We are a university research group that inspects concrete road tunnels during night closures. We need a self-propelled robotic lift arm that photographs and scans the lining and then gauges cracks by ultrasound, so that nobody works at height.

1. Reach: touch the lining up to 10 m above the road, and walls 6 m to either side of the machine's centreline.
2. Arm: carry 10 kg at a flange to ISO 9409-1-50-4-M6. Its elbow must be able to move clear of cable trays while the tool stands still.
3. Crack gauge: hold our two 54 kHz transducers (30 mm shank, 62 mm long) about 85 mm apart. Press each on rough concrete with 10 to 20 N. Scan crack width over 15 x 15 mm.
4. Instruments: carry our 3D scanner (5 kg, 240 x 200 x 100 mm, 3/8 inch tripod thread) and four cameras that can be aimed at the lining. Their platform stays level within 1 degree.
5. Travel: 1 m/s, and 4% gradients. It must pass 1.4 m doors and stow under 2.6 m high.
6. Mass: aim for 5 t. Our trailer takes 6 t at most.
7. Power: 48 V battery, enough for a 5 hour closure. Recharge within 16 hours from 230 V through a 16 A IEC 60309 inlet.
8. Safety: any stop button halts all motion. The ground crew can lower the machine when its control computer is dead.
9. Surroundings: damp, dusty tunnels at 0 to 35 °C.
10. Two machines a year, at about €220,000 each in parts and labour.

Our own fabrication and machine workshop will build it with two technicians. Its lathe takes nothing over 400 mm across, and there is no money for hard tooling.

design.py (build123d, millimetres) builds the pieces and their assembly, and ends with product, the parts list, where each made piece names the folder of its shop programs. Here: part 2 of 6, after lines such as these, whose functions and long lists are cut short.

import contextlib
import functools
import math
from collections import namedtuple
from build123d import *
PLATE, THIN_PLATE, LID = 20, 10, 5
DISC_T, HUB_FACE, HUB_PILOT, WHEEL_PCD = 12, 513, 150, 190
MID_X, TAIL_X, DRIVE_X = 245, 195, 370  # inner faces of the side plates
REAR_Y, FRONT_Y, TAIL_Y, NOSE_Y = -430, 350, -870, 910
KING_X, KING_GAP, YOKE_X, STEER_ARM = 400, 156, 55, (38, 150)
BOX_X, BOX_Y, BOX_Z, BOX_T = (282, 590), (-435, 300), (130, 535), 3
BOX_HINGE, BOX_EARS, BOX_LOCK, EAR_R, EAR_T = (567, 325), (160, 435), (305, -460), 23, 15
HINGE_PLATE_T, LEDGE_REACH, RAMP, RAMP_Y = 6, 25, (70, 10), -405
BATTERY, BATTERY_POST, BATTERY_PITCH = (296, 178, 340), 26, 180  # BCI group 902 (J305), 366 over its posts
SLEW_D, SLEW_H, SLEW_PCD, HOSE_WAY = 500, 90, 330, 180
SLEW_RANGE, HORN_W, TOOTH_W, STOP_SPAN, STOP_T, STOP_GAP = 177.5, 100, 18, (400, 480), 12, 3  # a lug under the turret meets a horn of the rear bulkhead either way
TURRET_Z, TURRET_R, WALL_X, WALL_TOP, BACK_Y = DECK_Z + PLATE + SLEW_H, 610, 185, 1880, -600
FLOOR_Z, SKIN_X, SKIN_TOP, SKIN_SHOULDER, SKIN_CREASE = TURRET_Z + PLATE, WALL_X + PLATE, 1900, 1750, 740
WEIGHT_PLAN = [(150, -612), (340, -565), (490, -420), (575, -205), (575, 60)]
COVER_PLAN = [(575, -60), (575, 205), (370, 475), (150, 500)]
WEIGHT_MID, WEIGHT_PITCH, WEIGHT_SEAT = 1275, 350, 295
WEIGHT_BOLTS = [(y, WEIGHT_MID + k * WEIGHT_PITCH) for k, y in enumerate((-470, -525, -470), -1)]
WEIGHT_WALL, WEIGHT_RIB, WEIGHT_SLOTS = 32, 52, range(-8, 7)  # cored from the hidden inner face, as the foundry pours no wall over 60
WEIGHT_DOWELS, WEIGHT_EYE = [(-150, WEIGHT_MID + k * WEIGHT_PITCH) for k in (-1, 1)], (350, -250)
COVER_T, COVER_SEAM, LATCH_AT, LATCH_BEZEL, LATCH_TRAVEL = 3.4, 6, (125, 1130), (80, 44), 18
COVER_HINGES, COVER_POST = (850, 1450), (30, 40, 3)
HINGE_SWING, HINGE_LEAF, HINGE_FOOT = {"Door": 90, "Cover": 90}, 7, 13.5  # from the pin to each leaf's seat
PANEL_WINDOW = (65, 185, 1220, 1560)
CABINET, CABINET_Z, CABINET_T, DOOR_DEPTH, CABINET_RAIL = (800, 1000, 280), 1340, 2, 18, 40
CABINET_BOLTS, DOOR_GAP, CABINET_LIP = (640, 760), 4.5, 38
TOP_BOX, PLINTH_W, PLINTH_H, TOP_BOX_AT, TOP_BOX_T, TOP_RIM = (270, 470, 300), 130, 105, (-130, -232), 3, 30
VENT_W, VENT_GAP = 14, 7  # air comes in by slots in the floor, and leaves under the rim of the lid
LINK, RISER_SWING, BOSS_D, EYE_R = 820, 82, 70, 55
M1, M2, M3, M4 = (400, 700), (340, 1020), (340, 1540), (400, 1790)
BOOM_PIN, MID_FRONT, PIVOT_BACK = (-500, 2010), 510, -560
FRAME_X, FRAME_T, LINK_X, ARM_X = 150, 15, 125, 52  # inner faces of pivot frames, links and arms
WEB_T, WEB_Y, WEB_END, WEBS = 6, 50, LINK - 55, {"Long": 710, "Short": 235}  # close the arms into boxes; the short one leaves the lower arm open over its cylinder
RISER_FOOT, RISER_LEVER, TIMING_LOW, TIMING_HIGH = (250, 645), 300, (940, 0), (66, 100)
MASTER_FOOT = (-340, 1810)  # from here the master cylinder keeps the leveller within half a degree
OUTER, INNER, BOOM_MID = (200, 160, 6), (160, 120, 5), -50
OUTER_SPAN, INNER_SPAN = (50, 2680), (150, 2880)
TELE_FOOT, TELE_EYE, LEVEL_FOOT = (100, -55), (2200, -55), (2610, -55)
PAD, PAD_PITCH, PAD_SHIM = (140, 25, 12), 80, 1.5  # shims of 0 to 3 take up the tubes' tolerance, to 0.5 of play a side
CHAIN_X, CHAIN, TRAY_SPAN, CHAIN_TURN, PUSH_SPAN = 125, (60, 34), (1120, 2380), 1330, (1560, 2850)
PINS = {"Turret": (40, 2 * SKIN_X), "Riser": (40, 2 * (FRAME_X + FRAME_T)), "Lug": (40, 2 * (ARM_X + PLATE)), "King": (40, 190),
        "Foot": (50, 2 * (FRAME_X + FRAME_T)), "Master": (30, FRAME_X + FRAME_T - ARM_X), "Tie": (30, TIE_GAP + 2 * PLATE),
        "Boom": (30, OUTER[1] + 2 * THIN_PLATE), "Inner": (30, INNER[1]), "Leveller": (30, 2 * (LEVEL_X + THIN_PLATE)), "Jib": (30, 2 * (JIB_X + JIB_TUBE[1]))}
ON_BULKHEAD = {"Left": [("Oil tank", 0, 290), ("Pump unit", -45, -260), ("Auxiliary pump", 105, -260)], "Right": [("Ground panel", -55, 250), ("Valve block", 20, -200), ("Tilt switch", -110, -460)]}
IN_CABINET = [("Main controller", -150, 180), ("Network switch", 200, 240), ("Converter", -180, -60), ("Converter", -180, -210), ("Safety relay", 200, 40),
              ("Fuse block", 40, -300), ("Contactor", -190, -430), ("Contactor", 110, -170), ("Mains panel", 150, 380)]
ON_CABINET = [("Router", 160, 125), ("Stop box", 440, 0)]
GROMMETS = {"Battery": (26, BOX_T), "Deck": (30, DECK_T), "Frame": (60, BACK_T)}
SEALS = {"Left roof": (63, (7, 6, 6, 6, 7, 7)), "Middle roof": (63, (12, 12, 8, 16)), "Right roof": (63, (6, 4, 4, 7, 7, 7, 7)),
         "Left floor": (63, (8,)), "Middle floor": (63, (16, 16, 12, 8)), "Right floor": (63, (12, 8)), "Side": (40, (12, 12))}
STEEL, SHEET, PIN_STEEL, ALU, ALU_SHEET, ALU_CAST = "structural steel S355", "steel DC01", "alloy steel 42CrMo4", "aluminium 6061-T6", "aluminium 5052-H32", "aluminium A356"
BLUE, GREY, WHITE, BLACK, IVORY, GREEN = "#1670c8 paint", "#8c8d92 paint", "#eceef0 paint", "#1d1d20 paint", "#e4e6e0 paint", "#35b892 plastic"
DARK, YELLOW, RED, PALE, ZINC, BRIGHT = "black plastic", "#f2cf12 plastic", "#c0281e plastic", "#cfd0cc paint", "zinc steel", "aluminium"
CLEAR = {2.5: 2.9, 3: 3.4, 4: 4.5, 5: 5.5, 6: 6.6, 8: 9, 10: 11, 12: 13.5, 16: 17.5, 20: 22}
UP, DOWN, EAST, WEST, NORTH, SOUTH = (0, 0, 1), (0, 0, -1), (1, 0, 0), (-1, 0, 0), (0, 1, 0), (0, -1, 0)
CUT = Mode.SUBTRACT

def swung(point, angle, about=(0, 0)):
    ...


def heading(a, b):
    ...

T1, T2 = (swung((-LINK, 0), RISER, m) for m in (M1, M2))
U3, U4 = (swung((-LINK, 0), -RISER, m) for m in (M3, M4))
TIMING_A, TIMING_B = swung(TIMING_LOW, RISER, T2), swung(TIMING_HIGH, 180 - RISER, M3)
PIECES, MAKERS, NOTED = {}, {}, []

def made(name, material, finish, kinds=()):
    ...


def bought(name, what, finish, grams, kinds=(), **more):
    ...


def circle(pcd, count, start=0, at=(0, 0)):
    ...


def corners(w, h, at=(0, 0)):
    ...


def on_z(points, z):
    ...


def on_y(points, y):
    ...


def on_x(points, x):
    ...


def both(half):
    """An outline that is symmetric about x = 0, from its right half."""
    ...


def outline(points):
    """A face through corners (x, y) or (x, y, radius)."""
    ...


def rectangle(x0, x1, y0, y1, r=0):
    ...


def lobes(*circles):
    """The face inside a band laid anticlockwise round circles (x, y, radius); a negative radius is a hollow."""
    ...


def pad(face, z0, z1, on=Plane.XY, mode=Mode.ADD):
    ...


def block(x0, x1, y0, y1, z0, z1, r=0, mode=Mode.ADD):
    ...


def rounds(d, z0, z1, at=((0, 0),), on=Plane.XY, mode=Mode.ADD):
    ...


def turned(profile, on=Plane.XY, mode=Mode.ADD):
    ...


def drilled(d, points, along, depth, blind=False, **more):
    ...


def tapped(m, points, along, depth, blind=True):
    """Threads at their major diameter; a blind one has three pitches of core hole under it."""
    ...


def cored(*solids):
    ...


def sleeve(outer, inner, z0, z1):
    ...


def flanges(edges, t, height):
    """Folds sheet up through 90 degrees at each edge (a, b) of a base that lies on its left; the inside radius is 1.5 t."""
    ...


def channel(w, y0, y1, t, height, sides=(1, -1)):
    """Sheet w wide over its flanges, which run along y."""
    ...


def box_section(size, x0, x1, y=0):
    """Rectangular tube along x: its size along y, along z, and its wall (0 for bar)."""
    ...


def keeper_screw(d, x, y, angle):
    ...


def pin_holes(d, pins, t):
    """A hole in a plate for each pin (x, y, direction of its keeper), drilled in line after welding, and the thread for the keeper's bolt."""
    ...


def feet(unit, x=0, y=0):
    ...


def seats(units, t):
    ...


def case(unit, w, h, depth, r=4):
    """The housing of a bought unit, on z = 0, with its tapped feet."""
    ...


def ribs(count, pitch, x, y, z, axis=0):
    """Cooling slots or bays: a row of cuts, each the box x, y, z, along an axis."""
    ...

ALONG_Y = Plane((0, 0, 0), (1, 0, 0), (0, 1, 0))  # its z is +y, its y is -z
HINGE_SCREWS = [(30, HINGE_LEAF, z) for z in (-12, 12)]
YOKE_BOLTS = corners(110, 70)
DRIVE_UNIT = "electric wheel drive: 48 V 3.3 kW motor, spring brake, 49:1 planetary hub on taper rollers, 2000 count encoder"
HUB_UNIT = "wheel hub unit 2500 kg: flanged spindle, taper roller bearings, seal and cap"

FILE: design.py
@bought("Drive hub", DRIVE_UNIT, GREY, 17000, material=STEEL)
def make_drive_hub():
    with BuildPart() as part:
        turned([(45.05, -72.5), (85, -72.5), (85, -22), (113, -22), (113, 0), (HUB_PILOT / 2, 0), (HUB_PILOT / 2, 62, 4), (22, 62), (22, 70), (0, 70), (0, 10.5), (45.05, 10.5)])
        rounds(11, 62, 66, circle(124, 12))
        tapped(16, on_z(circle(WHEEL_PCD, 6), 0), DOWN, 22, False)
    return part.part


@bought("Spindle", HUB_UNIT, BLACK, 4500, material=STEEL)
def make_spindle():
    seat = KING_X + YOKE_X + PLATE - HUB_FACE
    with BuildPart() as part:
        turned([(0, seat), (79, seat), (79, seat + 17), (25, seat + 17), (25, 45), (0, 45)])
        tapped(16, on_z(YOKE_BOLTS, seat), UP, 17, False)
    return part.part


@bought("Idler hub", HUB_UNIT, "#8a847c paint", 7500, material=STEEL)
def make_idler_hub():
    with BuildPart() as part:
        turned([(25.05, -20.5), (113, -20.5), (113, 0), (HUB_PILOT / 2, 0), (HUB_PILOT / 2, 14), (48, 18), (44, 45), (38, 45), (38, 72, 22), (0, 72), (0, 45.5), (25.05, 45.5)])
        tapped(16, on_z(circle(WHEEL_PCD, 6), 0), DOWN, 20.5, False)
    return part.part


# ---- Battery boxes, which swing out from under the turret: x along the chassis, y up from their middle, z inward from the outer wall
BOX_L, BOX_W, BOX_H = BOX_Y[1] - BOX_Y[0], BOX_X[1] - BOX_X[0], BOX_Z[1] - BOX_Z[0]
BOX_LID_SCREWS, BOX_LID_DROP, BOX_INSIDE = (100, BOX_W - 60), 16, BOX_L / 2 - 2 * BOX_T
POSTS_AT, BATTERY_TOP = (BATTERY[0] / 2 - 30, BATTERY[1] / 2 - 30), BOX_Z[0] + LID + BATTERY[2]
BATTERY_X, BATTERY_Y = BOX_X[1] - BOX_T - 2 - BATTERY[0] / 2, [sum(BOX_Y) / 2 + k * BATTERY_PITCH / 2 for k in (-3, -1, 1, 3)]
LEAD_Z, CLAMP_X, CLAMP_BAR, CLEAT = BATTERY_TOP + 20, BATTERY_X - 42, 25, (30, 22, 8)
BOX_WAYS, BOX_VENT, BOX_GRIP = [(LEAD_Z - sum(BOX_Z) / 2, z) for z in (140, 173)], (LEAD_Z - 10 - sum(BOX_Z) / 2, 55), (30, 125, 25)
HINGE_PLATE_X, HINGE_PLATE_Z = (BOX_X[0] + 2, BOX_X[1] - 2.5 * BOX_T), (BOX_Z[0] + 2, LEAD_Z - 18)
TRUNK, BRANCH = 18, 16  # flexible battery cable of 95 mm2 (430 A) and of 70 mm2 (355 A)
BOX_SWING = 107.7  # until its corner meets the corner post


@made("battery box", STEEL, BLUE, ON_BULKHEAD)
def make_battery_box(side):
    front, x = 1 if side == "Left" else -1, BOX_L / 2 - BOX_T
    with BuildPart() as part:
        channel(2 * x, -BOX_H / 2, BOX_H / 2, BOX_T, BOX_W)
        for s in (1, -1):
            tapped(6, [(s * x, BOX_H / 2 - BOX_LID_DROP, z) for z in BOX_LID_SCREWS], (-s, 0, 0), BOX_T, False)
        rounds(GROMMETS["Battery"][0], *sorted((0, front * x)), BOX_WAYS, Plane.YZ, CUT)
        pad(lobes((BOX_VENT[0], BOX_VENT[1] - 12, 9), (BOX_VENT[0], BOX_VENT[1] + 12, 9)), *sorted((0, -front * x)), Plane.YZ, CUT)
    return part.part


@made("Battery floor", STEEL, BLUE)
def make_battery_floor():
    with BuildPart() as part:
        pad(outline(both([(BOX_INSIDE, BOX_T, 6), (BOX_INSIDE, BOX_W - LID)])), 0, LID)
    return part.part


@made("Battery wall", STEEL, BLUE)
def make_battery_wall():
    with BuildPart() as part:
        block(-BOX_INSIDE, BOX_INSIDE, -BOX_H / 2, BOX_H / 2, 0, LID)
        ribs(4, BATTERY_PITCH, (-40, 40), (BOX_H / 2 - 30, BOX_H / 2 - 18), (0, LID))  # lets the gas out
    return part.part


@made("Battery lid", STEEL, BLUE)
def make_battery_lid():
    with BuildPart() as part:
        channel(BOX_L, 0, BOX_W, BOX_T, 30)
        for s in (1, -1):
            drilled(CLEAR[6], [(s * BOX_L / 2, y, BOX_LID_DROP + BOX_T + 4.5) for y in BOX_LID_SCREWS], (-s, 0, 0), BOX_T)
    return part.part


@made("Lid liner", "rubber EPDM", "black rubber")
def make_lid_liner():
    with BuildPart() as part:
        block(5 - BOX_INSIDE, BOX_INSIDE - 5, 8, BOX_W - 8, 0, 3, 5)  # insulates the lid over the posts
    return part.part


@made("Battery bar", STEEL, BLACK)
def make_battery_bar():
    with BuildPart() as part:
        box_section((CLAMP_BAR, CLAMP_BAR, 2), 2 - BOX_INSIDE, BOX_INSIDE - 2)  # holds the row down
    return part.part


@made("Battery cleat", STEEL, BLUE)
def make_battery_cleat():
    w, reach, t = CLEAT
    with BuildPart() as part:
        pad(outline(both([(w / 2, 0), (w / 2, reach, 6)])), 0, t)
        tapped(8, [(0, reach / 2 + 1, t)], DOWN, t, False)
    return part.part


@made("Hinge plate", STEEL, BLUE)
def make_hinge_plate():
    """Doubles the end of a battery box, and spreads the ears' pull of 3 kN over its walls; about the pin."""
    with BuildPart() as part:
        block(*(x - BOX_HINGE[0] for x in HINGE_PLATE_X), *HINGE_PLATE_Z, 0, HINGE_PLATE_T, 3)
    return part.part


@made("ear", STEEL, BLUE, EARS := {"Box": BOX_HINGE[1] - BOX_Y[1] + BOX_T - HINGE_PLATE_T, "Chassis": FRONT_Y - BOX_HINGE[1]})
def make_ear(kind):
    """One of a battery box's hinges: about the pin, with its welded edge toward -y. The box's ear runs on as a rib across the hinge plate."""
    root, (inner, outer) = -EARS[kind], (x - BOX_HINGE[0] for x in HINGE_PLATE_X)
    with BuildPart() as part:
        if kind == "Box":
            pad(lobes((0, 0, EAR_R - 2), (-42, 12, -16), (inner + 10, root + 8, 0), (inner + 10, root, 0), (outer, root, 0)), 0, EAR_T)
            drilled(20, [(0, 0, EAR_T)], DOWN, EAR_T, in_line=True)
        else:
            pad(lobes((0, 0, EAR_R - 2), (-12, root, 0), (12, root, 0)), 0, PLATE)
            tapped(16, [(0, 0, PLATE)], DOWN, PLATE, False)
    return part.part


@made("Box tab", STEEL, BLUE)
def make_box_tab():
    root = BOX_Y[0] + BOX_T - BOX_LOCK[1]
    with BuildPart() as part:
        pad(lobes((0, 0, 18), (20, root, 0), (-20, root, 0)), 0, THIN_PLATE)
        drilled(12.5, [(0, 0, THIN_PLATE)], DOWN, THIN_PLATE, in_line=True)
    return part.part


@made("Box ledge", STEEL, BLUE)
def make_box_ledge():
    """Bears the free end of a battery box, and takes its lock pin."""
    root = MID_X + PLATE - BOX_LOCK[0]
    with BuildPart() as part:
        pad(outline([(root, -20, 5), (LEDGE_REACH, -20, 20), (LEDGE_REACH, 100, 20), (root, 130)]), 0, EAR_T)
        drilled(12.5, [(0, 0, EAR_T)], DOWN, EAR_T, in_line=True)
    return part.part


@made("Box ramp", STEEL, BLUE)
def make_box_ramp():
    """Leads a box that is swung shut up onto its ledge."""
    reach, rise = RAMP
    with BuildPart() as part:
        pad(outline([(0, -EAR_T), (reach, -EAR_T), (reach, -rise), (0, 0)]), 0, EAR_T)
    return part.part


@bought("Lock pin", "ball lock pin 12 x 30 with button head", "stainless steel", 70, material="stainless steel 304")
def make_lock_pin():
    with BuildPart() as part:
        turned([(0, -36), (4, -36), (6, -34), (6, 0), (10, 0), (10, 4), (6, 8), (6, 22), (14, 26), (14, 32, 3), (0, 32)])
    return part.part


@bought("Box handle", "weld-on bow handle 95 x 28", BLUE, 90, material=STEEL)
def make_box_handle():
    half = (BOX_GRIP[1] - BOX_GRIP[0]) / 2
    with BuildPart() as part:
        pad(outline(both([(half + 5, 0), (half + 5, 28, 14)])), -5, 5)
        pad(outline(both([(half - 5, 0), (half - 5, 20, 6)])), -5, 5, mode=CUT)
    return part.part


@bought("Battery", "deep-cycle lead-acid battery 6 V 350 Ah, BCI group 902 (J305), with terminal covers", "#6b1f1f plastic", 45000, material="PP")
def make_battery():
    (w, d, h), posts = BATTERY, corners(2 * POSTS_AT[0], 2 * POSTS_AT[1])[:2]
    with BuildPart() as part:
        block(-w / 2, w / 2, -d / 2, d / 2, 0, h, 8)
        rounds(32, h, h + 10, [(x, 0) for x in (-85, 0, 85)])
        rounds(18, h, h + BATTERY_POST, posts)
        tapped(8, on_z(posts, h + BATTERY_POST), DOWN, 16)
    return part.part


FUSE_LUGS, FUSE_LUG_T = [(0, s * BATTERY_PITCH / 2) for s in (1, -1)], 3


@bought("Battery fuse", "bolt-on battery fuse 400 A 80 V DC in an insulated link holder", "#d9d5c6 plastic", 350, material="PA6-GF30 V0")
def make_battery_fuse():
    """The link between a box's two middle batteries."""
    with BuildPart() as part:
        pad(lobes(*((*p, 12) for p in FUSE_LUGS)), 0, FUSE_LUG_T)
        block(-17, 17, -55, 55, -12, 18, 5)
        drilled(CLEAR[8], on_z(FUSE_LUGS, FUSE_LUG_T), DOWN, FUSE_LUG_T)
    return part.part


SLEW_UNIT = "slewing drive 500: ball ring, self-locking 102:1 worm, orbital oil motor 100 cm3, absolute encoder"


@bought("Slew housing", SLEW_UNIT, BLACK, 58000, material=STEEL)
def make_slew_housing():
    worm = [(SLEW_D / 2 + 22, 42)]
    with BuildPart() as part:
        rounds(SLEW_D, 0, 72)
        rounds(84, -130, 110, worm, Plane.YZ)
        rounds(76, 110, 235, worm, Plane.YZ)
        rounds(50, -175, -130, worm, Plane.YZ)
        turned([(0, 0), (HOSE_WAY / 2, 0), (HOSE_WAY / 2, 54), (190, 54), (190, 14), (236, 14), (236, 90), (0, 90)], mode=CUT)
        tapped(20, on_z(circle(SLEW_PCD, 8, 22.5), 0), UP, 36)
    return part.part


@bought("Slew ring", SLEW_UNIT, "steel", 42000, material=STEEL)
def make_slew_ring():
    with BuildPart() as part:
        turned([(HOSE_WAY / 2, 54.5), (190.05, 54.5), (190.05, 14.5), (235.5, 14.5), (235.5, SLEW_H), (HOSE_WAY / 2, SLEW_H)])
        tapped(20, on_z(circle(SLEW_PCD, 8, 22.5), SLEW_H), DOWN, 27)
    return part.part


# ---- Electrics on the chassis
@bought("Charger", "battery charger 230 V to 48 V 25 A", PALE, 14000, material=ALU)
def make_charger():
    with BuildPart() as part:
        case("Charger", 300, 220, 190, 8)
        ribs(9, 28, (-6, 6), (-90, 90), (182, 190))
    return part.part


INLET_BACK = 45


@bought("Mains inlet", "panel inlet IEC 60309, 230 V 16 A, 2P+E, IP44, with rear hood and cord grip", "#2d5fa8 plastic", 180, material="PA6-GF30 V0")
def make_mains_inlet():
    """Feeds the charger; its hood stands in through the plate. Shroud and pins are those of IEC 60309-2, 16 A."""
    earth, *poles = circle(17.5, 3, -90)
    with BuildPart() as part:
        case("Mains inlet", 75, 75, 15, 6)
        turned([(0, -INLET_BACK), (11, -INLET_BACK), (11, 12 - INLET_BACK), (23, 18 - INLET_BACK), (23, 0), (0, 0)])
        sleeve(43.5, 37.9, 15, 52)
        rounds(7, 15, 51, [earth])
        rounds(5, 15, 51, poles)
    return part.part


@bought("Traction controller", "dual motor controller 48 V 2 x 250 A with brake outputs", BRIGHT, 5000, material=ALU)
def make_traction_controller():
    with BuildPart() as part:
        case("Traction controller", 240, 170, 70)
        rounds(16, 70, 88, [(x, 50) for x in range(-90, 91, 36)])
    return part.part


@bought("Contactor", "contactor 48 V 400 A, coil 24 V", DARK, 900, material="PA6-GF30 V0")
def make_contactor():
    with BuildPart() as part:
        case("Contactor", 70, 56, 80)
        rounds(12, 80, 96, [(-20, 0), (20, 0)])
    return part.part


@bought("Fuse box", "battery fuse box 48 V with negative bar: 325 A traction, 250 A turret, 35 A charger", DARK, 1200, material="PA6-GF30 V0")
def make_fuse_box():
    with BuildPart() as part:
        case("Fuse box", 130, 90, 70)
    return part.part


@bought("Battery isolator", "rotary battery isolator 48 V 500 A, load-breaking, lockable, for mounting behind a panel", RED, 700, material="PA6-GF30 V0")
def make_battery_isolator():
    """Its studs are at +z, and its knob stands through the plate."""
    with BuildPart() as part:
        case("Battery isolator", 76, 76, 55, 8)
        rounds(16, 55, 80, [(x, 0) for x in (-22, 22)])
        rounds(48, -THIN_PLATE - 6, 0)
        block(-7, 7, -22, 22, -THIN_PLATE - 30, -THIN_PLATE - 6, 5)
    return part.part


@bought("Junction box", "terminal box IP65 200 x 250 x 62", PALE, 1800, material="PC")
def make_junction_box():
    """Low enough for the turret's covers to swing over it."""
    with BuildPart() as part:
        case("Junction box", 200, 250, 54, 8)
        block(-103, 103, -128, 128, 54, 62, 10)
    return part.part


@bought("Encoder interface", "USB encoder interface, 4 channels, 5 V", "#55606c paint", 700, material=ALU)
def make_encoder_interface():
    with BuildPart() as part:
        case("Encoder interface", 140, 120, 85, 6)
        rounds(24, 85, 115, [(0, 0)])
    return part.part


@bought("Reflector laser", "360 degree navigation laser scanner 24 V 36 W", PALE, 2400, material=ALU)
def make_reflector_laser():
    with BuildPart() as part:
        case("Reflector laser", 115, 115, 95, 30)
        turned([(0, 95), (46, 95), (46, 110), (38, 110), (34, 150, 6), (0, 150)])
    return part.part


SCANNER_EYE = 92  # the mirror's axis, from the back


@bought("Safety scanner", "safety laser scanner 24 V 20 W, 190 degrees, two OSSD outputs", YELLOW, 3100, material=ALU)
def make_safety_scanner():
    with BuildPart() as part:
        case("Safety scanner", 155, 185, 55, 8)
        for y0, y1 in ((15, 92.5), (-92.5, -82)):
            pad(outline([(-77.5, -50), (-77.5, -165, 70), (77.5, -165, 70), (77.5, -50)]), y0, y1, ALONG_Y)
    return part.part


@bought("Scanner hood", "safety laser scanner 24 V 20 W, 190 degrees, two OSSD outputs", DARK, 200, material="PC")
def make_scanner_hood():
    with BuildPart() as part:
        turned([(0, -82), (68, -82), (68, -55), (56, -55), (68, 15), (0, 15)], ALONG_Y.shift_origin((0, 0, SCANNER_EYE)))
        block(-80, 80, -100, 100, 0, 55, mode=CUT)
    return part.part


VALVE_SECTIONS, VALVE_Y = [(-78, 105, 220), (-2, 120, 210), (72, 90, 240)], -22  # x, top of the body, top of the stem


@bought("Steering valve", "bank of three proportional valves for steering and brake release, 24 V 1.2 A, with spool position sensors and hand levers", "#7d8085 paint", 7000, material=ALU)
def make_steering_valve():
    with BuildPart() as part:
        case("Steering valve", 230, 80, 30, 6)
        for x, top, stem in VALVE_SECTIONS:
            block(x - 25, x + 25, VALVE_Y - 35, VALVE_Y + 35, 30, top, 5)
            turned([(0, top), (15, top), (15, top + 25), (7, top + 30), (7, stem - 50), (24, stem - 50), (24, stem - 42), (10, stem - 42), (10, stem), (0, stem)], Plane((x, VALVE_Y, 0)))
            rounds(34, 35 - VALVE_Y, 75 - VALVE_Y, [(x, top - 35)], Plane.XZ)  # coil
            block(x - 13, x + 13, VALVE_Y - 70, VALVE_Y - 42, top - 20, top + 8, 3)  # its plug
            pad(lobes((x, VALVE_Y, 14), (x + 30, VALVE_Y - 45, 8)), stem - 70, stem - 63)  # lever
            rounds(12, stem - 63, stem - 40, [(x + 30, VALVE_Y - 45)])
        for s in (1, -1):
            pad(outline(circle(22, 6, at=(VALVE_Y, 16))), *sorted((s * 114, s * 128)), Plane.YZ)  # nipples to the flow valves
    return part.part


FLOW_PORT_Z = 128


@bought("Flow valve", "motorised flow control valve 24 V 0.5 A, 200 bar, that meters one side of the steering cylinder", "#1f2023 paint", 1900, material=ALU)
def make_flow_valve():
    """The gear motor, with the valve body, its two fittings and the hand lever on top."""
    with BuildPart() as part:
        turned([(0, 0), (36, 0), (36, 100, 4), (16, 100), (16, 110), (0, 110)])
        block(-24, 24, -20, 20, 110, 148, 4)
        pad(outline(circle(22, 6, at=(0, FLOW_PORT_Z))), -44, 44, Plane.XZ)
        turned([(0, 148), (12, 148), (12, 165), (6, 165), (6, 195), (0, 195)])
        pad(lobes((0, 0, 13), (-36, -32, 8)), 170, 177)
        rounds(14, 177, 200, [(-36, -32)])
        tapped(5, on_z(feet("Flow valve"), 0), UP, 11)
    return part.part


@bought("Steering encoder", "magnetic absolute encoder, 3600 counts, 24 V, for a gap of 1 to 5", BRIGHT, 180, material=ALU)
def make_steering_encoder():
    with BuildPart() as part:
        case("Steering encoder", 50, 50, 26, 18)
    return part.part


ENCODER_Z, MAGNET_GAP = KING_GAP / 2 + PLATE + 24, 2


@bought("Position magnet", "position magnet in a stainless screw, 16 across, M8", "stainless steel", 30, material="stainless steel 304", threads=[dict(male=True, d=8, pitch=1.25, to=[0, 0, -12], **{"from": [0, 0, 0]})])
def make_position_magnet():
    top = ENCODER_Z + LID - MAGNET_GAP + KING_GAP / 2 + PLATE - PINS["King"][1] - 2
    with BuildPart() as part:
        rounds(8, -12, 0)
        pad(outline(circle(16, 6)), 0, 8)
        rounds(13, 8, top)
    return part.part


# ======== Turret
BULKHEAD_X, BULKHEAD_Y, BULKHEAD_H = (SKIN_X, COVER_PLAN[0][0] - COVER_T), 20, 1120


def weight_top(way):
    return Pos(way * SKIN_X, 0, SKIN_TOP) * Rot(0, way, 0)


TOP_BOX_SEAT, AERIALS = weight_top(-1) * Pos(*TOP_BOX_AT), [weight_top(1) * Pos(p) for p in ((130, -330), (225, -190))]
TOP_BOX_BOLTS = corners(70, 220, (0, 45))
BEACON_SEAT = Pos(SKIN_X, 0, SKIN_TOP) * Rot(0, 3, 0) * Pos(130, 80, -COVER_T)


@made("Turret plate", STEEL, GREY)
def make_turret_plate():
    with BuildPart() as part:
        rounds(2 * TURRET_R, 0, PLATE)
        block(-TURRET_R, TURRET_R, MID_FRONT + 30, TURRET_R, 0, PLATE, mode=CUT)
        rounds(HOSE_WAY, 0, PLATE, mode=CUT)
        rounds(CLEAR[20], 0, PLATE, circle(SLEW_PCD, 8, 22.5), mode=CUT)
    return part.part


@made("Turret stop", STEEL, GREY)
def make_turret_stop():
    """Its flanks come flat against the horn's tooth. It is welded all round, except for the middle 30 of each flank."""
    with BuildPart() as part:
        pad(outline(both([swung((-TOOTH_W / 2, r), SLEW_RANGE - 180) for r in STOP_SPAN])), 0, STOP_T)
    return part.part


@made("Turret wall", STEEL, BLUE)
def make_turret_wall():
    with BuildPart() as part:
        pad(outline([(BACK_Y + 25, FLOOR_Z), (110, FLOOR_Z), (110, 1500, 80), (-100, WALL_TOP, 60), (BACK_Y, WALL_TOP, 20), (BACK_Y, FLOOR_Z + 60)]), 0, PLATE)
        pin_holes(40, [(*T1, 0), (*T2, 0)], PLATE)
        block(40, 140, 592, 704, 0, PLATE, 15, CUT)  # hoses
        drilled(20, on_z(WEIGHT_DOWELS, PLATE), DOWN, PLATE, ream=True)
        tapped(20, on_z(WEIGHT_BOLTS, PLATE), DOWN, PLATE, False)
    return part.part


@made("Turret back", STEEL, BLUE)
def make_turret_back():
    with BuildPart() as part:
        block(-WALL_X, WALL_X, FLOOR_Z + 70, WALL_TOP - 60, 0, THIN_PLATE)
        block(-130, 130, 690, 760, 0, THIN_PLATE, 25, CUT)
    return part.part


@made("Cylinder lug", STEEL, BLUE)
def make_cylinder_lug():
    foot = FLOOR_Z - RISER_FOOT[1]
    with BuildPart() as part:
        pad(lobes((0, 0, 45), (-58, foot, 0), (75, foot, 0)), 0, PLATE)
        pin_holes(40, [(0, 0, -60)], PLATE)
    return part.part


@made("Cabinet rail", STEEL, BLUE)
def make_cabinet_rail():
    with BuildPart() as part:
        box_section((CABINET_RAIL, CABINET_RAIL, 4), -370, 370)
        drilled(CLEAR[8], [(s * CABINET_BOLTS[0] / 2, -CABINET_RAIL / 2, 0) for s in (1, -1)], NORTH, CABINET_RAIL)
    return part.part


@made("bulkhead", STEEL, BLUE, ON_BULKHEAD)
def make_bulkhead(side):
    """Carries the hydraulics, and its flange takes the cover's latch: y up from its middle, z forward."""
    way, w = 1 if side == "Left" else -1, BULKHEAD_X[1] - BULKHEAD_X[0]
    edge, foot = w / 2 - 2.5 * LID, SKIN_CREASE + 60 - FLOOR_Z - BULKHEAD_H / 2
    with BuildPart() as part:
        block(*sorted((-way * w / 2, way * edge)), -BULKHEAD_H / 2, BULKHEAD_H / 2, 0, LID)
        flanges([((way * edge, foot), (way * edge, BULKHEAD_H / 2))[::way]], LID, 46)
        seats(ON_BULKHEAD[side], LID)
    return part.part


def faceted(plan, more, radius, inset=0):
    """The turret's skin over a plan: upright facets, bevelled at the top and creased near the foot, with rounded edges."""
    def leaning(z, degrees):
        for a, b in zip(plan, plan[1:]):
            out = Vector(b[1] - a[1], a[0] - b[0]).normalized()
            yield Plane((*a, z), z_dir=out + Vector(0, 0, math.tan(math.radians(degrees))))

    def rounded(z0, z1, planes):
        solid = Solid.make_box(700, 1500, z1 - z0, Plane((100, -750, z0)))
        for plane in planes:
            solid = solid.split(plane.offset(-radius), Keep.BOTTOM)
        return solid.offset_3d(None, radius - inset)
    return [rounded(SKIN_CREASE - 70, 2000, [*leaning(0, 0), *leaning(SKIN_CREASE + 22, -20), *leaning(SKIN_SHOULDER, 31), *more]),
            rounded(500, SKIN_CREASE + 70, [*leaning(0, 0), *leaning(SKIN_CREASE - 22, 20)])]


def drafted(point, normal, degrees):
    return Plane(point, z_dir=Vector(normal) + Vector(math.tan(math.radians(degrees)), 0, 0))


def keeper_room(y, z):
    """The recess that clears a keeper."""
    return lobes((y, z, 35), (y + 45, z, 35))


def bolt_pockets(wall):
    return [Solid.make_loft([(Plane.YZ.offset(x) * lobes((y, z - rise, r + wall), (y, z + rise, r + wall))).outer_wire() for x, r in ((WEIGHT_SEAT - wall, 36), (600, 47))])
            for (y, z), rise in zip(WEIGHT_BOLTS, (1, 25, 1))]

@made("counterweight", "cast iron", GREY, ON_BULKHEAD)
def make_counterweight(side):
    top, pitch = [drafted((SKIN_X, 0, SKIN_TOP), UP, 1)], WEIGHT_PITCH / 4
    with BuildPart() as slots:
        add(faceted(WEIGHT_PLAN, top, WEIGHT_WALL + 8, WEIGHT_WALL))
        floors = [WEIGHT_MID + k * pitch + WEIGHT_RIB / 2 for k in WEIGHT_SLOTS]
        combs = [Solid.extrude(Plane.YZ.offset(SKIN_X) * rectangle(-700, -WEIGHT_WALL - 2, z, z + pitch - WEIGHT_RIB, 8), (400, 0, 0)) for z in floors]
        add(Part(combs), mode=Mode.INTERSECT)
        add(bolt_pockets(10), mode=CUT)
    with BuildPart() as part:
        add(faceted(WEIGHT_PLAN, top, 22))
        for plane in (Plane((SKIN_X, 0, 0), z_dir=WEST), drafted((SKIN_X, 0, 0), NORTH, 1), drafted((SKIN_X, 0, FLOOR_Z + 2), DOWN, 1)):
            split(bisect_by=plane, keep=Keep.BOTTOM)
        add(bolt_pockets(0), mode=CUT)
        NOTED.append(dict(kind="body", solid=part.part.solid()))
        cored(*slots.part.solids(), *(Solid.extrude(Plane.YZ.offset(SKIN_X) * keeper_room(*pin), (15, 0, 0)) for pin in (T1, T2)))
        if side == "Left":
            mirror(about=Plane.YZ, mode=Mode.REPLACE)
        way = 1 if side == "Right" else -1
        drilled(CLEAR[20], on_x(WEIGHT_BOLTS, way * WEIGHT_SEAT), (-way, 0, 0), WEIGHT_SEAT - SKIN_X)
        drilled(20.5, on_x(WEIGHT_DOWELS, way * SKIN_X), (way, 0, 0), 36, True)
        eye = Plane(weight_top(way) * Pos(way * (WEIGHT_EYE[0] - SKIN_X), WEIGHT_EYE[1]))
        tapped(20, [eye.origin], -eye.z_dir, 30)  # for a lifting eye
        if side == "Left":
            tapped(8, [(TOP_BOX_SEAT * Pos(p)).position for p in TOP_BOX_BOLTS], -Plane(TOP_BOX_SEAT).z_dir, 18)
    return part.part


def cover_skin(inset):
    return faceted(COVER_PLAN, [drafted((SKIN_X, 0, SKIN_TOP), UP, 3), drafted((SKIN_X, 500, 1560), (0, 0.73, 0.68), 5)], 24, inset)


def cover_hinge(way, z):
    """Behind the front facet, near its inner edge; it opens outward."""
    slant = heading(COVER_PLAN[3], COVER_PLAN[2])
    (x, y), (u, v) = swung((66, -COVER_T - HINGE_LEAF), slant, COVER_PLAN[3]), swung((1, 0), slant)
    return Location(Plane((way * x, y, z), (way * u, v, 0), (0, 0, way)))


LATCH_SCREWS = corners(LATCH_BEZEL[0] + 16, LATCH_BEZEL[1])[:2]
LATCH_WINDOW = (LATCH_AT[0] - LATCH_BEZEL[0] / 2 - 0.5, LATCH_AT[0] + LATCH_BEZEL[0] / 2 + 0.5, LATCH_AT[1] - LATCH_BEZEL[1] / 2 - 0.5, LATCH_AT[1] + LATCH_BEZEL[1] / 2 + 0.5)


def latch_seat(way):
    return Location(Plane((way * COVER_PLAN[0][0], *LATCH_AT), NORTH, (way, 0, 0)))


@made("cover", "ABS", "#85868b plastic", ON_BULKHEAD)
def make_cover(side):
    way, x = 1 if side == "Right" else -1, COVER_PLAN[0][0]
    with BuildPart() as part:
        add(cover_skin(0))
        add(cover_skin(COVER_T), mode=CUT)
        block(SKIN_X, 700, COVER_SEAM, 700, FLOOR_Z + 4, 2000, mode=Mode.INTERSECT)
        pad(rectangle(*LATCH_WINDOW, 5), x - 10, x, Plane.YZ, CUT)
        if side == "Left":
            mirror(about=Plane.YZ, mode=Mode.REPLACE)
        else:
            pad(rectangle(*PANEL_WINDOW, 10), x - 10, x, Plane.YZ, CUT)
            drilled(CLEAR[5], [(BEACON_SEAT * Pos(*p, COVER_T)).position for p in feet("Beacon")], -Plane(BEACON_SEAT).z_dir, COVER_T)
            drilled(8, [(BEACON_SEAT * Pos(0, 0, COVER_T)).position], -Plane(BEACON_SEAT).z_dir, COVER_T)
        drilled(CLEAR[4], [(latch_seat(way) * Pos(p)).position for p in LATCH_SCREWS], (-way, 0, 0), COVER_T)
        for hinge in (cover_hinge(way, z) for z in COVER_HINGES):
            drilled(CLEAR[4], [(hinge * Pos(p) * Pos(0, COVER_T)).position for p in HINGE_SCREWS], -Plane(hinge).y_dir, COVER_T)
    return part.part


@made("Cover post", STEEL, BLUE)
def make_cover_post():
    with BuildPart() as part:
        box_section(COVER_POST, FLOOR_Z, COVER_HINGES[1] + 30)
    return part.part


LATCH_UNIT, LATCH_BOLT = "flush slam latch 110 x 60 with sprung bolt", (-COVER_T - LID - 6.1, -COVER_T - LID - 0.1)


@bought("Latch case", LATCH_UNIT, "#6f7074 plastic", 90, material="PA6-GF30")
def make_latch_case():
    """On the cover's outer face, with x forward."""
    w, h = LATCH_BEZEL
    with BuildPart() as part:
        block(-55, 55, -30, 30, -18, -COVER_T, 6)
        block(-w / 2, w / 2, -h / 2, h / 2, -COVER_T, 3, 5)
        block(5 - w / 2, w / 2 - 5, 5 - h / 2, h / 2 - 5, -5, 3, 4, CUT)
        block(-55, 12 + LATCH_TRAVEL, -10.1, 10.1, LATCH_BOLT[0] - 0.1, LATCH_BOLT[1] + 0.1, mode=CUT)
        block(-12, LATCH_TRAVEL - 4, -10.1, 10.1, LATCH_BOLT[1], 0, mode=CUT)
        tapped(4, on_z(LATCH_SCREWS, -COVER_T), DOWN, 9)
    return part.part


@bought("Latch bolt", LATCH_UNIT, ZINC, 60, material="zinc")
def make_latch_bolt():
    low, high = LATCH_BOLT
    with BuildPart() as part:
        pad(outline([(-75, high), (-75, high - 1), (-70, low), (12, low), (12, high), (-4, high), (-4, 1), (-12, 1), (-12, high)]), -10, 10, Plane.XZ)
    return part.part


@bought("Aerial", "wireless aerial 2.4 GHz on a pot magnet", "white plastic", 150, material="ABS")
def make_aerial():
    with BuildPart() as part:
        turned([(0, 0), (30, 0), (30, 8), (10, 24), (7, 40), (0, 40)])
        rounds(12, 0, 170, on=Plane((0, 0, 32), z_dir=(0, 0.5, 1)))
    return part.part


@bought("Beacon", "flashing beacon 24 V 3 W", "#f08a14 plastic", 300, material="PC")
def make_beacon():
    with BuildPart() as part:
        turned([(0, 0), (46, 0), (46, 24), (38, 24), (34, 85, 12), (0, 85)])
        tapped(5, on_z(feet("Beacon"), 0), UP, 11)
    return part.part


@bought("Oil tank", "hydraulic tank 15 l with return filter, filler and sight gauge", "#e8e4d8 plastic", 17000, material="HDPE")
def make_oil_tank():
    with BuildPart() as part:
        case("Oil tank", 270, 380, 170, 25)
        rounds(60, 190, 225, [(-70, -85), (50, -85)], ALONG_Y)
    return part.part


@bought("Pump unit", "hydraulic power unit 48 V 4.5 kW 110 A, gear pump 11 l/min at 200 bar", BLACK, 22000, material=STEEL)
def make_pump_unit():
    with BuildPart() as part:
        case("Pump unit", 130, 280, 30)
        turned([(0, -170), (80, -170, 10), (80, 110), (55, 125), (45, 125), (45, 215), (0, 215)], ALONG_Y.shift_origin((0, 0, 105)))
    return part.part


@bought("Auxiliary pump", "emergency lowering pump 48 V 0.8 kW with start solenoid and check valve", BLACK, 6000, material=STEEL)
def make_auxiliary_pump():
    with BuildPart() as part:
        case("Auxiliary pump", 76, 170, 28)
        turned([(0, -110), (42, -110, 6), (42, 60), (30, 60), (30, 125), (0, 125)], ALONG_Y.shift_origin((0, 0, 66)))
    return part.part


@bought("Valve block", "manifold with 4 proportional valves 24 V 1.2 A with hand overrides, relief valve and 2 pairs of through ports", BRIGHT, 15000, material=ALU)
def make_valve_block():
    coils = [(x, y) for x in (-50, 50) for y in range(-90, 91, 60)]
    with BuildPart() as part:
        case("Valve block", 200, 320, 120)
        rounds(36, 120, 185, coils)
        rounds(10, 185, 193, coils)
        rounds(22, 193, 203, coils)  # push knobs that shift the spools by hand
    return part.part


STOP_ON_PANEL = (-100, 110, 120)


@bought("Ground panel", "ground control box with key selector, enable and emergency lowering switches, its own 48 to 24 V converter, function switches that feed the valves' coils directly, and two relays by which every stop cuts that feed and the lowering pump", "#2a2a2c paint", 3500, material="PC")
def make_ground_panel():
    with BuildPart() as part:
        case("Ground panel", 200, 360, 190)
        rounds(14, -118, -100, [(y, z) for y in range(-130, 51, 45) for z in (80, 120, 160)], Plane.YZ)
        tapped(16, [STOP_ON_PANEL], EAST, 14)
    return part.part


@bought("Stop button", "emergency stop button, three break contacts", RED, 60, material="PA6", threads=[dict(male=True, d=16, pitch=2, to=[0, 0, -12], **{"from": [0, 0, 0]})])
def make_stop_button():
    with BuildPart() as part:
        turned([(0, -12), (8, -12), (8, 0), (14, 0), (14, 12), (20, 12), (20, 25, 8), (0, 25)])
    return part.part


@bought("Tilt switch", "tilt switch 4.5 degrees, 24 V", DARK, 300, material="PA6")
def make_tilt_switch():
    with BuildPart() as part:
        case("Tilt switch", 70, 50, 60)
    return part.part


# ---- Control cabinet: y up from its middle, z out from its back
HINGES, LOCKS, LOCK_CAM = (-350, 350), [(345, -380), (345, 380)], (32, 16, 3)
DOOR_Z = CABINET[2] + DOOR_GAP + DOOR_DEPTH
LOCK_DEPTH = DOOR_Z - CABINET[2] + CABINET_T + 0.05
CABINET_GLAND, MAIN_SWITCH, EARTH_STUD, CABINET_WAYS = (-420, 90), (-360, 105), (255, 330), [(x, 60) for x in (-300, 0, 300)]
# The riser's chain: its loop rises half as far as the boom pivot, 941 of the 945 that lie under the fixed end's bracket
RISER_BEND, RISER_LOOP, RISER_ENDS, RISER_CHAIN_AT = 95, -450, (535, 710), (CABINET[0] / 2 + CHAIN[0] / 2 + 15, 145)
CHAIN_BRACKET, CHAIN_HOLES, CHAIN_PROUD = 40, (-15, 15), 4  # the moving bracket's seat stands clear of the links
GUIDE_W, GUIDE_Z = 84, RISER_CHAIN_AT[1] + RISER_BEND + CHAIN[1] / 2 + 3
GUIDE_BOLTS = [(y, GUIDE_Z - 35) for y in (-200, 120, 440)]


@made("Cabinet body", SHEET, "#dedbd2 paint")
def make_cabinet_body():
    w, h, depth = CABINET
    with BuildPart() as part:
        channel(w, -h / 2, h / 2, CABINET_T, depth)
        seats(IN_CABINET, CABINET_T)
        rounds(CLEAR[8], 0, CABINET_T, corners(*CABINET_BOLTS), mode=CUT)
        rounds(CLEAR[6], 0, CABINET_T, [EARTH_STUD], mode=CUT)
        for unit, y, z in ON_CABINET:
            drilled(CLEAR[4], [(-w / 2, y + v, z + 35 + u) for u, v in feet(unit)], EAST, CABINET_T)
        for d, at in ((SEALS["Side"][0], CABINET_GLAND), (22.5, MAIN_SWITCH)):
            rounds(d, -w / 2, CABINET_T - w / 2, [at], Plane.YZ, CUT)
        drilled(CLEAR[6], on_x(GUIDE_BOLTS, w / 2), WEST, CABINET_T)
    return part.part


@made("Cabinet end", SHEET, "#dedbd2 paint")
def make_cabinet_end():
    with BuildPart() as part:
        pad(outline(both([(CABINET[0] / 2 - CABINET_T, CABINET_T, 4), (CABINET[0] / 2 - CABINET_T, CABINET[2])])), 0, CABINET_T)
        rounds(SEALS["Left roof"][0], 0, CABINET_T, CABINET_WAYS, mode=CUT)
    return part.part


@made("Cabinet lip", SHEET, "#dedbd2 paint")
def make_cabinet_lip():
    """The frame in the cabinet's mouth: the hinges' pins and the seal stand on it, and the locks' cams catch behind it."""
    x, y = (size / 2 for size in CABINET[:2])
    with BuildPart() as part:
        block(CABINET_T - x, x - CABINET_T, CABINET_T - y, y - CABINET_T, 0, CABINET_T)
        block(CABINET_LIP - x, x - CABINET_LIP, CABINET_LIP - y, y - CABINET_LIP, 0, CABINET_T, 10, CUT)
    return part.part


@made("Cabinet door", SHEET, WHITE)
def make_cabinet_door():
    """Its face lies on z = 0, and x is mirrored when it hangs."""
    x, y = CABINET[0] / 2 - 2.5 * CABINET_T, CABINET[1] / 2 - 3.5 * CABINET_T
    with BuildPart() as part:
        block(-x, x, -y, y, 0, CABINET_T)
        flanges([((x, 3 - y), (x, y - 3)), ((-x, y - 3), (-x, 3 - y)), ((x - 3, y), (3 - x, y)), ((3 - x, -y), (x - 3, -y))], CABINET_T, DOOR_DEPTH)
        rounds(20, 0, CABINET_T, [(-u, v) for u, v in LOCKS], mode=CUT)
    return part.part


@bought("Door seal", "self-adhesive foam door seal 10 wide, 28 high when free", "black rubber", 90, material="foam")
def make_door_seal():
    (x, y), squeezed = (size / 2 - CABINET_LIP + 1 for size in CABINET[:2]), DOOR_GAP + DOOR_DEPTH - CABINET_T + 0.3
    with BuildPart() as part:
        block(-x - 10, x + 10, -y - 10, y + 10, 0, squeezed, 20)
        block(-x, x, -y, y, 0, squeezed, 10, CUT)
    return part.part


LOCK_UNIT = "quarter-turn cabinet lock with spring clip"


@bought("Lock case", LOCK_UNIT, DARK, 40, material="PA6-GF30")
def make_lock_case():
    with BuildPart() as part:
        block(-16, 16, -20, 20, 0, 5, 4)
        rounds(20, -16, 0)
        rounds(16, 1, 5, mode=CUT)
        rounds(10.1, -16, 1, mode=CUT)
        block(-2, 9, -9, 2, -16, -12.9, mode=CUT)
    return part.part


@bought("Lock spindle", LOCK_UNIT, ZINC, 20, material="zinc")
def make_lock_spindle():
    with BuildPart() as part:
        rounds(10, -LOCK_DEPTH, 1.1)
        rounds(15.8, 1.1, 2.5)
        block(-2, 2, -6, 6, 2.5, 5)
        block(0, 8, -2, 2, -16, -13)
        block(-3.5, 3.5, -3.5, 3.5, 0.2 - LOCK_DEPTH - LOCK_CAM[2], -LOCK_DEPTH)
        tapped(4, [(0, 0, 0.2 - LOCK_DEPTH - LOCK_CAM[2])], UP, 10)
    return part.part


@made("Lock cam", STEEL, ZINC)
def make_lock_cam():
    reach, w, t = LOCK_CAM
    with BuildPart() as part:
        pad(lobes((0, 0, w / 2), (reach - w / 2, 0, w / 2)), 0, t)
        block(-3.6, 3.6, -3.6, 3.6, 0, t, mode=CUT)
    return part.part


@bought("Cam washer", "large washer 4.3 x 12 x 1", ZINC, 1, material=STEEL)
def make_cam_washer():
    with BuildPart() as part:
        sleeve(12, 4.3, 0, 1)
    return part.part


@bought("Main switch", "rotary main switch 48 V 32 A for a hole of 22.5, with spring clip", DARK, 120, material="PA6 V0")
def make_main_switch():
    with BuildPart() as part:
        block(-25, 25, -25, 25, 0, 6, 4)
        rounds(22.5, -50, 0)
        rounds(30, 6, 12)
        block(-4, 4, -18, 18, 12, 24, 3)
    return part.part


@bought("Fuse block", "fuse block 48 V with negative bar: 150 A pump, 100 A inverter, 30 A converters, 30 A lowering pump", DARK, 900, material="PA6-GF30 V0")
def make_fuse_block():
    with BuildPart() as part:
        case("Fuse block", 160, 100, 95)
    return part.part


@bought("Mains panel", "terminal rail 230 V with 16 A circuit breaker and 30 mA residual current device", PALE, 600, material="PC V0")
def make_mains_panel():
    with BuildPart() as part:
        case("Mains panel", 130, 80, 70)
        ribs(5, 18, (-6, 6), (-15, 15), (64, 70))
    return part.part


@bought("Main controller", "fanless industrial computer 24 V 90 W with valve and encoder I/O", BRIGHT, 5500, material=ALU)
def make_main_controller():
    with BuildPart() as part:
        case("Main controller", 320, 250, 110)
        ribs(14, 21, (-6, 6), (-125, 125), (95, 110))
    return part.part


@bought("Network switch", "Ethernet switch, 8 ports with PoE, 24 V 30 W", "#3c4654 paint", 600, material=ALU)
def make_network_switch():
    with BuildPart() as part:
        case("Network switch", 160, 100, 32)
        ribs(8, 17, (-7, 7), (38, 50), (14, 26))
    return part.part


@bought("Converter", "fused DC converter 48 V to 24 V 20 A", BRIGHT, 1300, material=ALU)
def make_converter():
    with BuildPart() as part:
        case("Converter", 200, 110, 55)
        ribs(9, 20, (-5, 5), (-55, 55), (45, 55))
    return part.part


@bought("Safety relay", "two-channel safety relay 24 V, on a base with four through terminals", YELLOW, 300, material="PA6 V0")
def make_safety_relay():
    with BuildPart() as part:
        case("Safety relay", 45, 100, 115, 2)
    return part.part


@bought("Router", "wireless router, PoE 8 W, with two aerials", DARK, 500, material="ABS")
def make_router():
    with BuildPart() as part:
        case("Router", 235, 125, 32, 10)
        rounds(9, 62, 105, [(-70, -18), (70, -18)], ALONG_Y)
        rounds(12, 60, 215, [(98, 25)], Plane.YZ)
        rounds(12, 10, 150, [(-70, 100)])
    return part.part


@bought("Stop box", "radio emergency stop receiver 24 V, three break contacts", YELLOW, 700, material="PC")
def make_stop_box():
    with BuildPart() as part:
        block(-125, 30, -72, 72, 0, 70, 14)
        tapped(4, on_z(feet("Stop box"), 0), UP, 9)
        tapped(16, [(-70, 0, 70)], DOWN, 14)
    return part.part


@made("Chain guide", SHEET, BLACK)
def make_chain_guide():
    """An upright trough on the cabinet's side, open toward the chain's other run; y as in the cabinet."""
    with BuildPart() as part:
        channel(GUIDE_W, -260, RISER_ENDS[0], 3, 60)
        drilled(CLEAR[6], [(GUIDE_W / 2, y, GUIDE_Z - z) for y, z in GUIDE_BOLTS], WEST, 3)
        rounds(CLEAR[6], 0, 3, [(CABINET[0] / 2 + GUIDE_W / 2 - RISER_CHAIN_AT[0] + x, RISER_ENDS[0] - CHAIN_BRACKET / 2) for x in CHAIN_HOLES], mode=CUT)
    return part.part


def chain_screws(run, y):
    return [(run - CHAIN_BRACKET / 2, y, z) for z in CHAIN_HOLES]


def chain(fixed, moving, rise):
    (w, h), r, moving = CHAIN, rise / 2, moving - CHAIN_BRACKET
    for grow, half, mode in ((0, w / 2, Mode.ADD), (-4, w / 2 - 5, CUT)):
        out, inside = r + h / 2 + grow, r - h / 2 - grow
        pad(Face(Wire([Edge.make_three_point_arc((0, out), (-out, 0), (0, -out)), *Wire.make_polygon([(0, -out), (fixed, -out), (fixed, -inside), (0, -inside)], close=False).edges(),
                       Edge.make_three_point_arc((0, -inside), (-inside, 0), (0, inside)), *Wire.make_polygon([(0, inside), (moving, inside), (moving, out), (0, out)], close=False).edges()])), -half, half, mode=mode)
    marks = [(x, y) for run, y in ((fixed - CHAIN_BRACKET, -r), (moving, r)) for x in range(25, int(run) - 10, 50)] + [swung((r, 0), a) for a in range(105, 260, 30)]
    for side in (-w / 2, w / 2 - 5):
        rounds(16, side, side + 5, marks, mode=CUT)
    block(fixed - CHAIN_BRACKET, fixed, -r - h / 2, 10 - r - h / 2, -w / 2, w / 2)
    tapped(6, chain_screws(fixed, -r - h / 2), NORTH, 10, False)


CHAIN_UNIT = "energy chain 60 x 34, sold by the metre, with end brackets"


@bought("Chain end", CHAIN_UNIT, DARK, 80, material="PA6-GF30")
def make_chain_end():
    """The chain's moving bracket, with its seat on y = 0; the bend rolls after it at half its speed."""
    w, h = CHAIN
    with BuildPart() as part:
        block(-CHAIN_BRACKET, 0, -h - CHAIN_PROUD, 0, -w / 2, w / 2)
        block(-CHAIN_BRACKET, 0, 4 - h - CHAIN_PROUD, -10, 5 - w / 2, w / 2 - 5, mode=CUT)
        tapped(6, chain_screws(0, 0), SOUTH, 10, False)
    return part.part


@bought("Riser chain", CHAIN_UNIT, DARK, 3600, material="PA6-GF30")
def make_riser_chain():
    """2450 long, bend radius 95."""
    with BuildPart() as part:
        chain(*(end - RISER_LOOP for end in RISER_ENDS), 2 * RISER_BEND)
    return part.part


TOP_WALL = TOP_BOX[2] - 5  # the ends stop under the bends of the lid
RIM_SCREWS = [(s * (TOP_BOX[0] / 2 - 35), 20) for s in (1, -1)]  # across the ends, and down from the lid's top


@made("Top box plinth", SHEET, BLACK)
def make_top_box_plinth():
    """A narrow foot, shut at the front; the leads leave by its rear."""
    x, y = PLINTH_W / 2 - 2.5 * TOP_BOX_T, TOP_BOX[1] / 2 - 15
    with BuildPart() as part:
        block(-x, x, -y, y, 0, TOP_BOX_T)
        flanges([((x - 1, y), (1 - x, y)), ((x, -y), (x, y - 1)), ((-x, y - 1), (-x, -y))], TOP_BOX_T, PLINTH_H)
        rounds(CLEAR[8], 0, TOP_BOX_T, TOP_BOX_BOLTS, mode=CUT)
    return part.part


@made("Top box tray", SHEET, BLACK)
def make_top_box_tray():
    """Floor and both ends; x runs along the box."""
    t, (w, length, _) = TOP_BOX_T, TOP_BOX
    with BuildPart() as part:
        channel(length, t - w / 2, w / 2 - t, t, TOP_WALL)
        drilled(CLEAR[6], [(v, -u, t) for u, v in feet("Inverter")], DOWN, t)
        rounds(50, 0, t, [(-110, 0)], mode=CUT)
        rounds(26, 0, t, [(v, -u) for u, v in TOP_BOX_BOLTS], mode=CUT)  # a socket reaches the plinth's bolts
        for x, y in ((k * 145, s * (w / 2 - 19)) for k in (-1, 0, 1) for s in (1, -1)):
            block(x - 62, x + 62, y - VENT_W / 2, y + VENT_W / 2, 0, t, mode=CUT)
        for s in (1, -1):
            tapped(4, [(s * length / 2, y, TOP_BOX[2] - z) for y, z in RIM_SCREWS], (-s, 0, 0), t, False)
    return part.part


@made("Top box side", SHEET, BLACK)
def make_top_box_side():
    with BuildPart() as part:
        pad(outline(both([(TOP_BOX[1] / 2, 0, 2.5 * TOP_BOX_T), (TOP_BOX[1] / 2, TOP_WALL - 12)])), 0, TOP_BOX_T)
    return part.part


@made("Top box lid", SHEET, BLACK)
def make_top_box_lid():
    """Drawn upside down. Its rim lies against the box's ends, and stands clear of its sides."""
    x, y = TOP_BOX[0] / 2 + VENT_GAP - 3, TOP_BOX[1] / 2 + 0.2 - 3
    with BuildPart() as part:
        block(-x, x, -y, y, 0, 2)
        flanges([((x, 1 - y), (x, y - 1)), ((-x, y - 1), (-x, 1 - y)), ((x - 1, y), (1 - x, y)), ((1 - x, -y), (x - 1, -y))], 2, TOP_RIM)
        for s in (1, -1):
            drilled(CLEAR[4], on_y(RIM_SCREWS, s * (y + 5)), (0, -s, 0), 2)
    return part.part


@bought("Inverter", "sine inverter 48 V to 230 V 3 kW with its own fan, neutral bonded to its case", "#2d5fa8 paint", 12000, material=ALU)
def make_inverter():
    with BuildPart() as part:
        case("Inverter", 210, 380, 170, 10)
        ribs(8, 22, (-5, 5), (-190, 190), (158, 170))
    return part.part


# ======== Riser; side views in (y, z), links along x from their first pin
MID_PINS = [(*M1, 90), (*M2, 0), (*M3, 0), (*M4, -90)]
PIVOT_PINS = {"arm": (40, *U3, 90), "link": (50, *U4, 135), "master": (30, *MASTER_FOOT, 180), "boom": (40, *BOOM_PIN, -90)}
SHELF_LEVEL, MASTER_WEB = BOOM_PIN[1] - 55, (MASTER_FOOT[0] - 70, 1735, 1830)
CHAIN_LUG_Y = BACK_Y - CABINET_RAIL - RISER_CHAIN_AT[1] + RISER_BEND + CHAIN[1] / 2 + CHAIN_PROUD
INCLINE_HOLES = [(-20, 0), (20, 0)]


@made("Riser link", STEEL, BLUE)
def make_riser_link():
    with BuildPart() as part:
        pad(lobes((0, 0, EYE_R), (LINK, 0, EYE_R)), 0, PLATE)
        rounds(BOSS_D + 0.2, 0, PLATE, [(0, 0), (LINK, 0)], mode=CUT)
    return part.part


@made("Lower arm", STEEL, BLUE)
def make_lower_arm():
    with BuildPart() as part:
        pad(lobes((0, 0, EYE_R), (RISER_LEVER, -15, 65), (LINK, 0, EYE_R), (*TIMING_LOW, 46), (LINK, 0, EYE_R)), 0, PLATE)
        rounds(BOSS_D + 0.2, 0, PLATE, [(0, 0), (LINK, 0)], mode=CUT)
        pin_holes(40, [(RISER_LEVER, 0, 0), (*TIMING_LOW, 180)], PLATE)
        tapped(5, [(550 + x, y, PLATE) for x, y in INCLINE_HOLES], DOWN, PLATE, False)
    return part.part


@made("Upper arm plate", STEEL, BLUE)
def make_upper_arm_plate():
    with BuildPart() as part:
        pad(lobes((0, 0, EYE_R), (LINK, 0, EYE_R), (*TIMING_HIGH, 46)), 0, PLATE)
        rounds(BOSS_D + 0.2, 0, PLATE, [(0, 0), (LINK, 0)], mode=CUT)
        pin_holes(40, [(*TIMING_HIGH, -10)], PLATE)
    return part.part


@made("web", STEEL, BLUE, WEBS)
def make_web(kind):
    with BuildPart() as part:
        block(WEB_END - WEBS[kind], WEB_END, -ARM_X, ARM_X, 0, WEB_T)
    return part.part


@made("Timing link", STEEL, BLUE)
def make_timing_link():
    length = math.dist(TIMING_A, TIMING_B)
    with BuildPart() as part:
        pad(lobes((0, 0, 47), (110, -90, -60), (length - 110, -90, -60), (length, 0, 47), (length - 110, 90, -60), (110, 90, -60)), 0, PLATE)
        rounds(BOSS_D + 0.2, 0, PLATE, [(0, 0), (length, 0)], mode=CUT)
    return part.part


@made("Mid pivot side", STEEL, BLUE)
def make_mid_pivot_side():
    low, high = M1[1] - EYE_R, M4[1] + EYE_R
    with BuildPart() as part:
        pad(outline([(M1[0] - 50, low, 30), (MID_FRONT, low, 40), (MID_FRONT, high, 20), (M4[0] - 50, high, 30), (M3[0] - EYE_R, M3[1] + 20, 60), (M2[0] - EYE_R, M2[1] - 20, 60)]), 0, FRAME_T)
        pin_holes(40, MID_PINS, FRAME_T)
    return part.part


@made("Mid pivot front", STEEL, BLUE)
def make_mid_pivot_front():
    half = FRAME_X + FRAME_T / 2
    with BuildPart() as part:
        pad(outline(both([(half, 770), (half, 1800), (half - 35, 1800), (half - 35, 1640, 15)])), 0, THIN_PLATE)
        block(-105, 105, 1360, 1570, 0, THIN_PLATE, 15, CUT)
        pad(outline([(-55, 900, 12), (55, 900, 12), (55, 1250, 20), (0, 1305, 20), (-55, 1250, 20)]), 0, THIN_PLATE, mode=CUT)
    return part.part


@made("Boom pivot side", STEEL, BLUE)
def make_boom_pivot_side():
    low, high = U3[1] - EYE_R, BOOM_PIN[1] + 50
    with BuildPart() as part:
        pad(outline([(PIVOT_BACK, low, 15), (U3[0] + 52, low, 40), (U4[0] + 62, U4[1] - 10, 60), (MASTER_FOOT[0] + 52, MASTER_FOOT[1], 50), (BOOM_PIN[0] + 45, high, 50), (PIVOT_BACK, high, 50)]), 0, FRAME_T)
        for d, *at in PIVOT_PINS.values():
            pin_holes(d, [at], FRAME_T)
    return part.part


@made("Boom pivot back", STEEL, BLUE)
def make_boom_pivot_back():
    half = FRAME_X + FRAME_T / 2
    with BuildPart() as part:
        block(-half, half, U3[1] - 20, SHELF_LEVEL, 0, THIN_PLATE, 5)
    return part.part


@made("Master lug", STEEL, BLUE)
def make_master_lug():
    with BuildPart() as part:
        pad(lobes((*MASTER_FOOT, 32), (PIVOT_BACK, MASTER_WEB[2], 0), (PIVOT_BACK, 1640, 0)), 0, FRAME_T)
        drilled(30, [(*MASTER_FOOT, FRAME_T)], DOWN, FRAME_T, in_line=True)
    return part.part


@made("Master web", STEEL, BLUE)
def make_master_web():
    with BuildPart() as part:
        block(ARM_X + FRAME_T, FRAME_X, *MASTER_WEB[1:], 0, FRAME_T)  # ties the master's lug to the side plate
    return part.part


@made("Pivot shelf", STEEL, BLUE)
def make_pivot_shelf():
    """Reaches out from the boom pivot to the moving end of the riser's chain."""
    left, right = -FRAME_X - FRAME_T, RISER_CHAIN_AT[0] + 40
    with BuildPart() as part:
        pad(outline([(left, PIVOT_BACK), (left, -700, 40), (100, -700, 60), (380, CHAIN_LUG_Y + 2, 60), (right, CHAIN_LUG_Y + 2, 5), (right, -600, 15), (-left, PIVOT_BACK)]), 0, THIN_PLATE)
    return part.part


@made("Chain lug", STEEL, BLUE)
def make_chain_lug():
    top = CABINET_Z + RISER_ENDS[1]
    with BuildPart() as part:
        pad(outline(both([(35, SHELF_LEVEL + THIN_PLATE), (35, top, 10)])), 0, 6)
        rounds(CLEAR[6], 0, 6, [(x, top - CHAIN_BRACKET / 2) for x in CHAIN_HOLES], mode=CUT)
    return part.part


@bought("Inclinometer", "absolute inclination encoder, 16 bit, CAN, 24 V", BRIGHT, 200, material=ALU)
def make_inclinometer():
    with BuildPart() as part:
        block(-28, 28, -17, 17, 0, 6, 5)
        block(-14, 14, -17, 17, 6, 28, 4)
        drilled(CLEAR[5], on_z(INCLINE_HOLES, 6), DOWN, 6)
    return part.part


# ======== Boom: x along it from its pivot, y up, z across
REAR_PADS, MOUTH_PADS = INNER_SPAN[0] + PAD[0] / 2 + 5, OUTER_SPAN[1] - PAD[0] / 2 - 5
CHAIN_LOW, CHAIN_HIGH = BOOM_MID - OUTER[0] / 2 + 15 + CHAIN[1] / 2, BOOM_MID + OUTER[0] / 2 + 60
CHAIN_END, REEL_AT, PAD_SCREWS = 2260, 1150, [(s * PAD_PITCH / 2, 0) for s in (1, -1)]  # the chains' loops run 875 toward CHAIN_END
PUSH_TUBE, BRIDGE_AT, WIRE_AT = (30, 60, 2), PUSH_SPAN[1] - 40, (BOOM_MID + OUTER[0] / 2 + 33, -20)
PUSH_Y, EARTH_BOLT = CHAIN_HIGH + CHAIN[1] / 2 + CHAIN_PROUD - PUSH_TUBE[0] / 2, (REEL_AT - 320, BOOM_MID + OUTER[0] / 2, 20)


def pad_seats(x, size, out):
    """Where eight wear pads lie on a tube's wall, two at each corner of the inner boom: on its outside, or (out = 0) its inside. Their z points outward."""
    high, wide = (s / 2 - (0 if out else size[2]) for s in size[:2])
    y, z = (s / 2 - 2 * INNER[2] - PAD[1] / 2 for s in INNER[:2])
    return [Location(Plane(p, EAST, n)) for i, j in corners(2, 2) for p, n in (((x, BOOM_MID + i * high, j * z), (0, i, 0)), ((x, BOOM_MID + i * y, j * wide), (0, 0, j)))]


def pad_holes(x, size):
    for seat in pad_seats(x, size, True):
        drilled(CLEAR[8], [(seat * Pos(p)).position for p in PAD_SCREWS], -Plane(seat).z_dir, size[2])


@made("Outer boom", STEEL, BLUE)
def make_outer_boom():
    with BuildPart() as part:
        box_section(OUTER, *OUTER_SPAN, BOOM_MID)
        pad_holes(MOUTH_PADS, OUTER)
        drilled(30.5, [(*TELE_FOOT, OUTER[1] / 2)], DOWN, OUTER[1], flat=True)
        tapped(5, [(x0 + x, BOOM_MID + OUTER[0] / 2, 0) for x0 in (REEL_AT - 200, REEL_AT) for x, _ in INCLINE_HOLES], SOUTH, OUTER[2], False)
        tapped(6, [EARTH_BOLT], SOUTH, OUTER[2], False)
        drilled(CLEAR[8], [(*keeper_screw(30, *TELE_FOOT, 0), OUTER[1] / 2)], DOWN, OUTER[2])
    return part.part
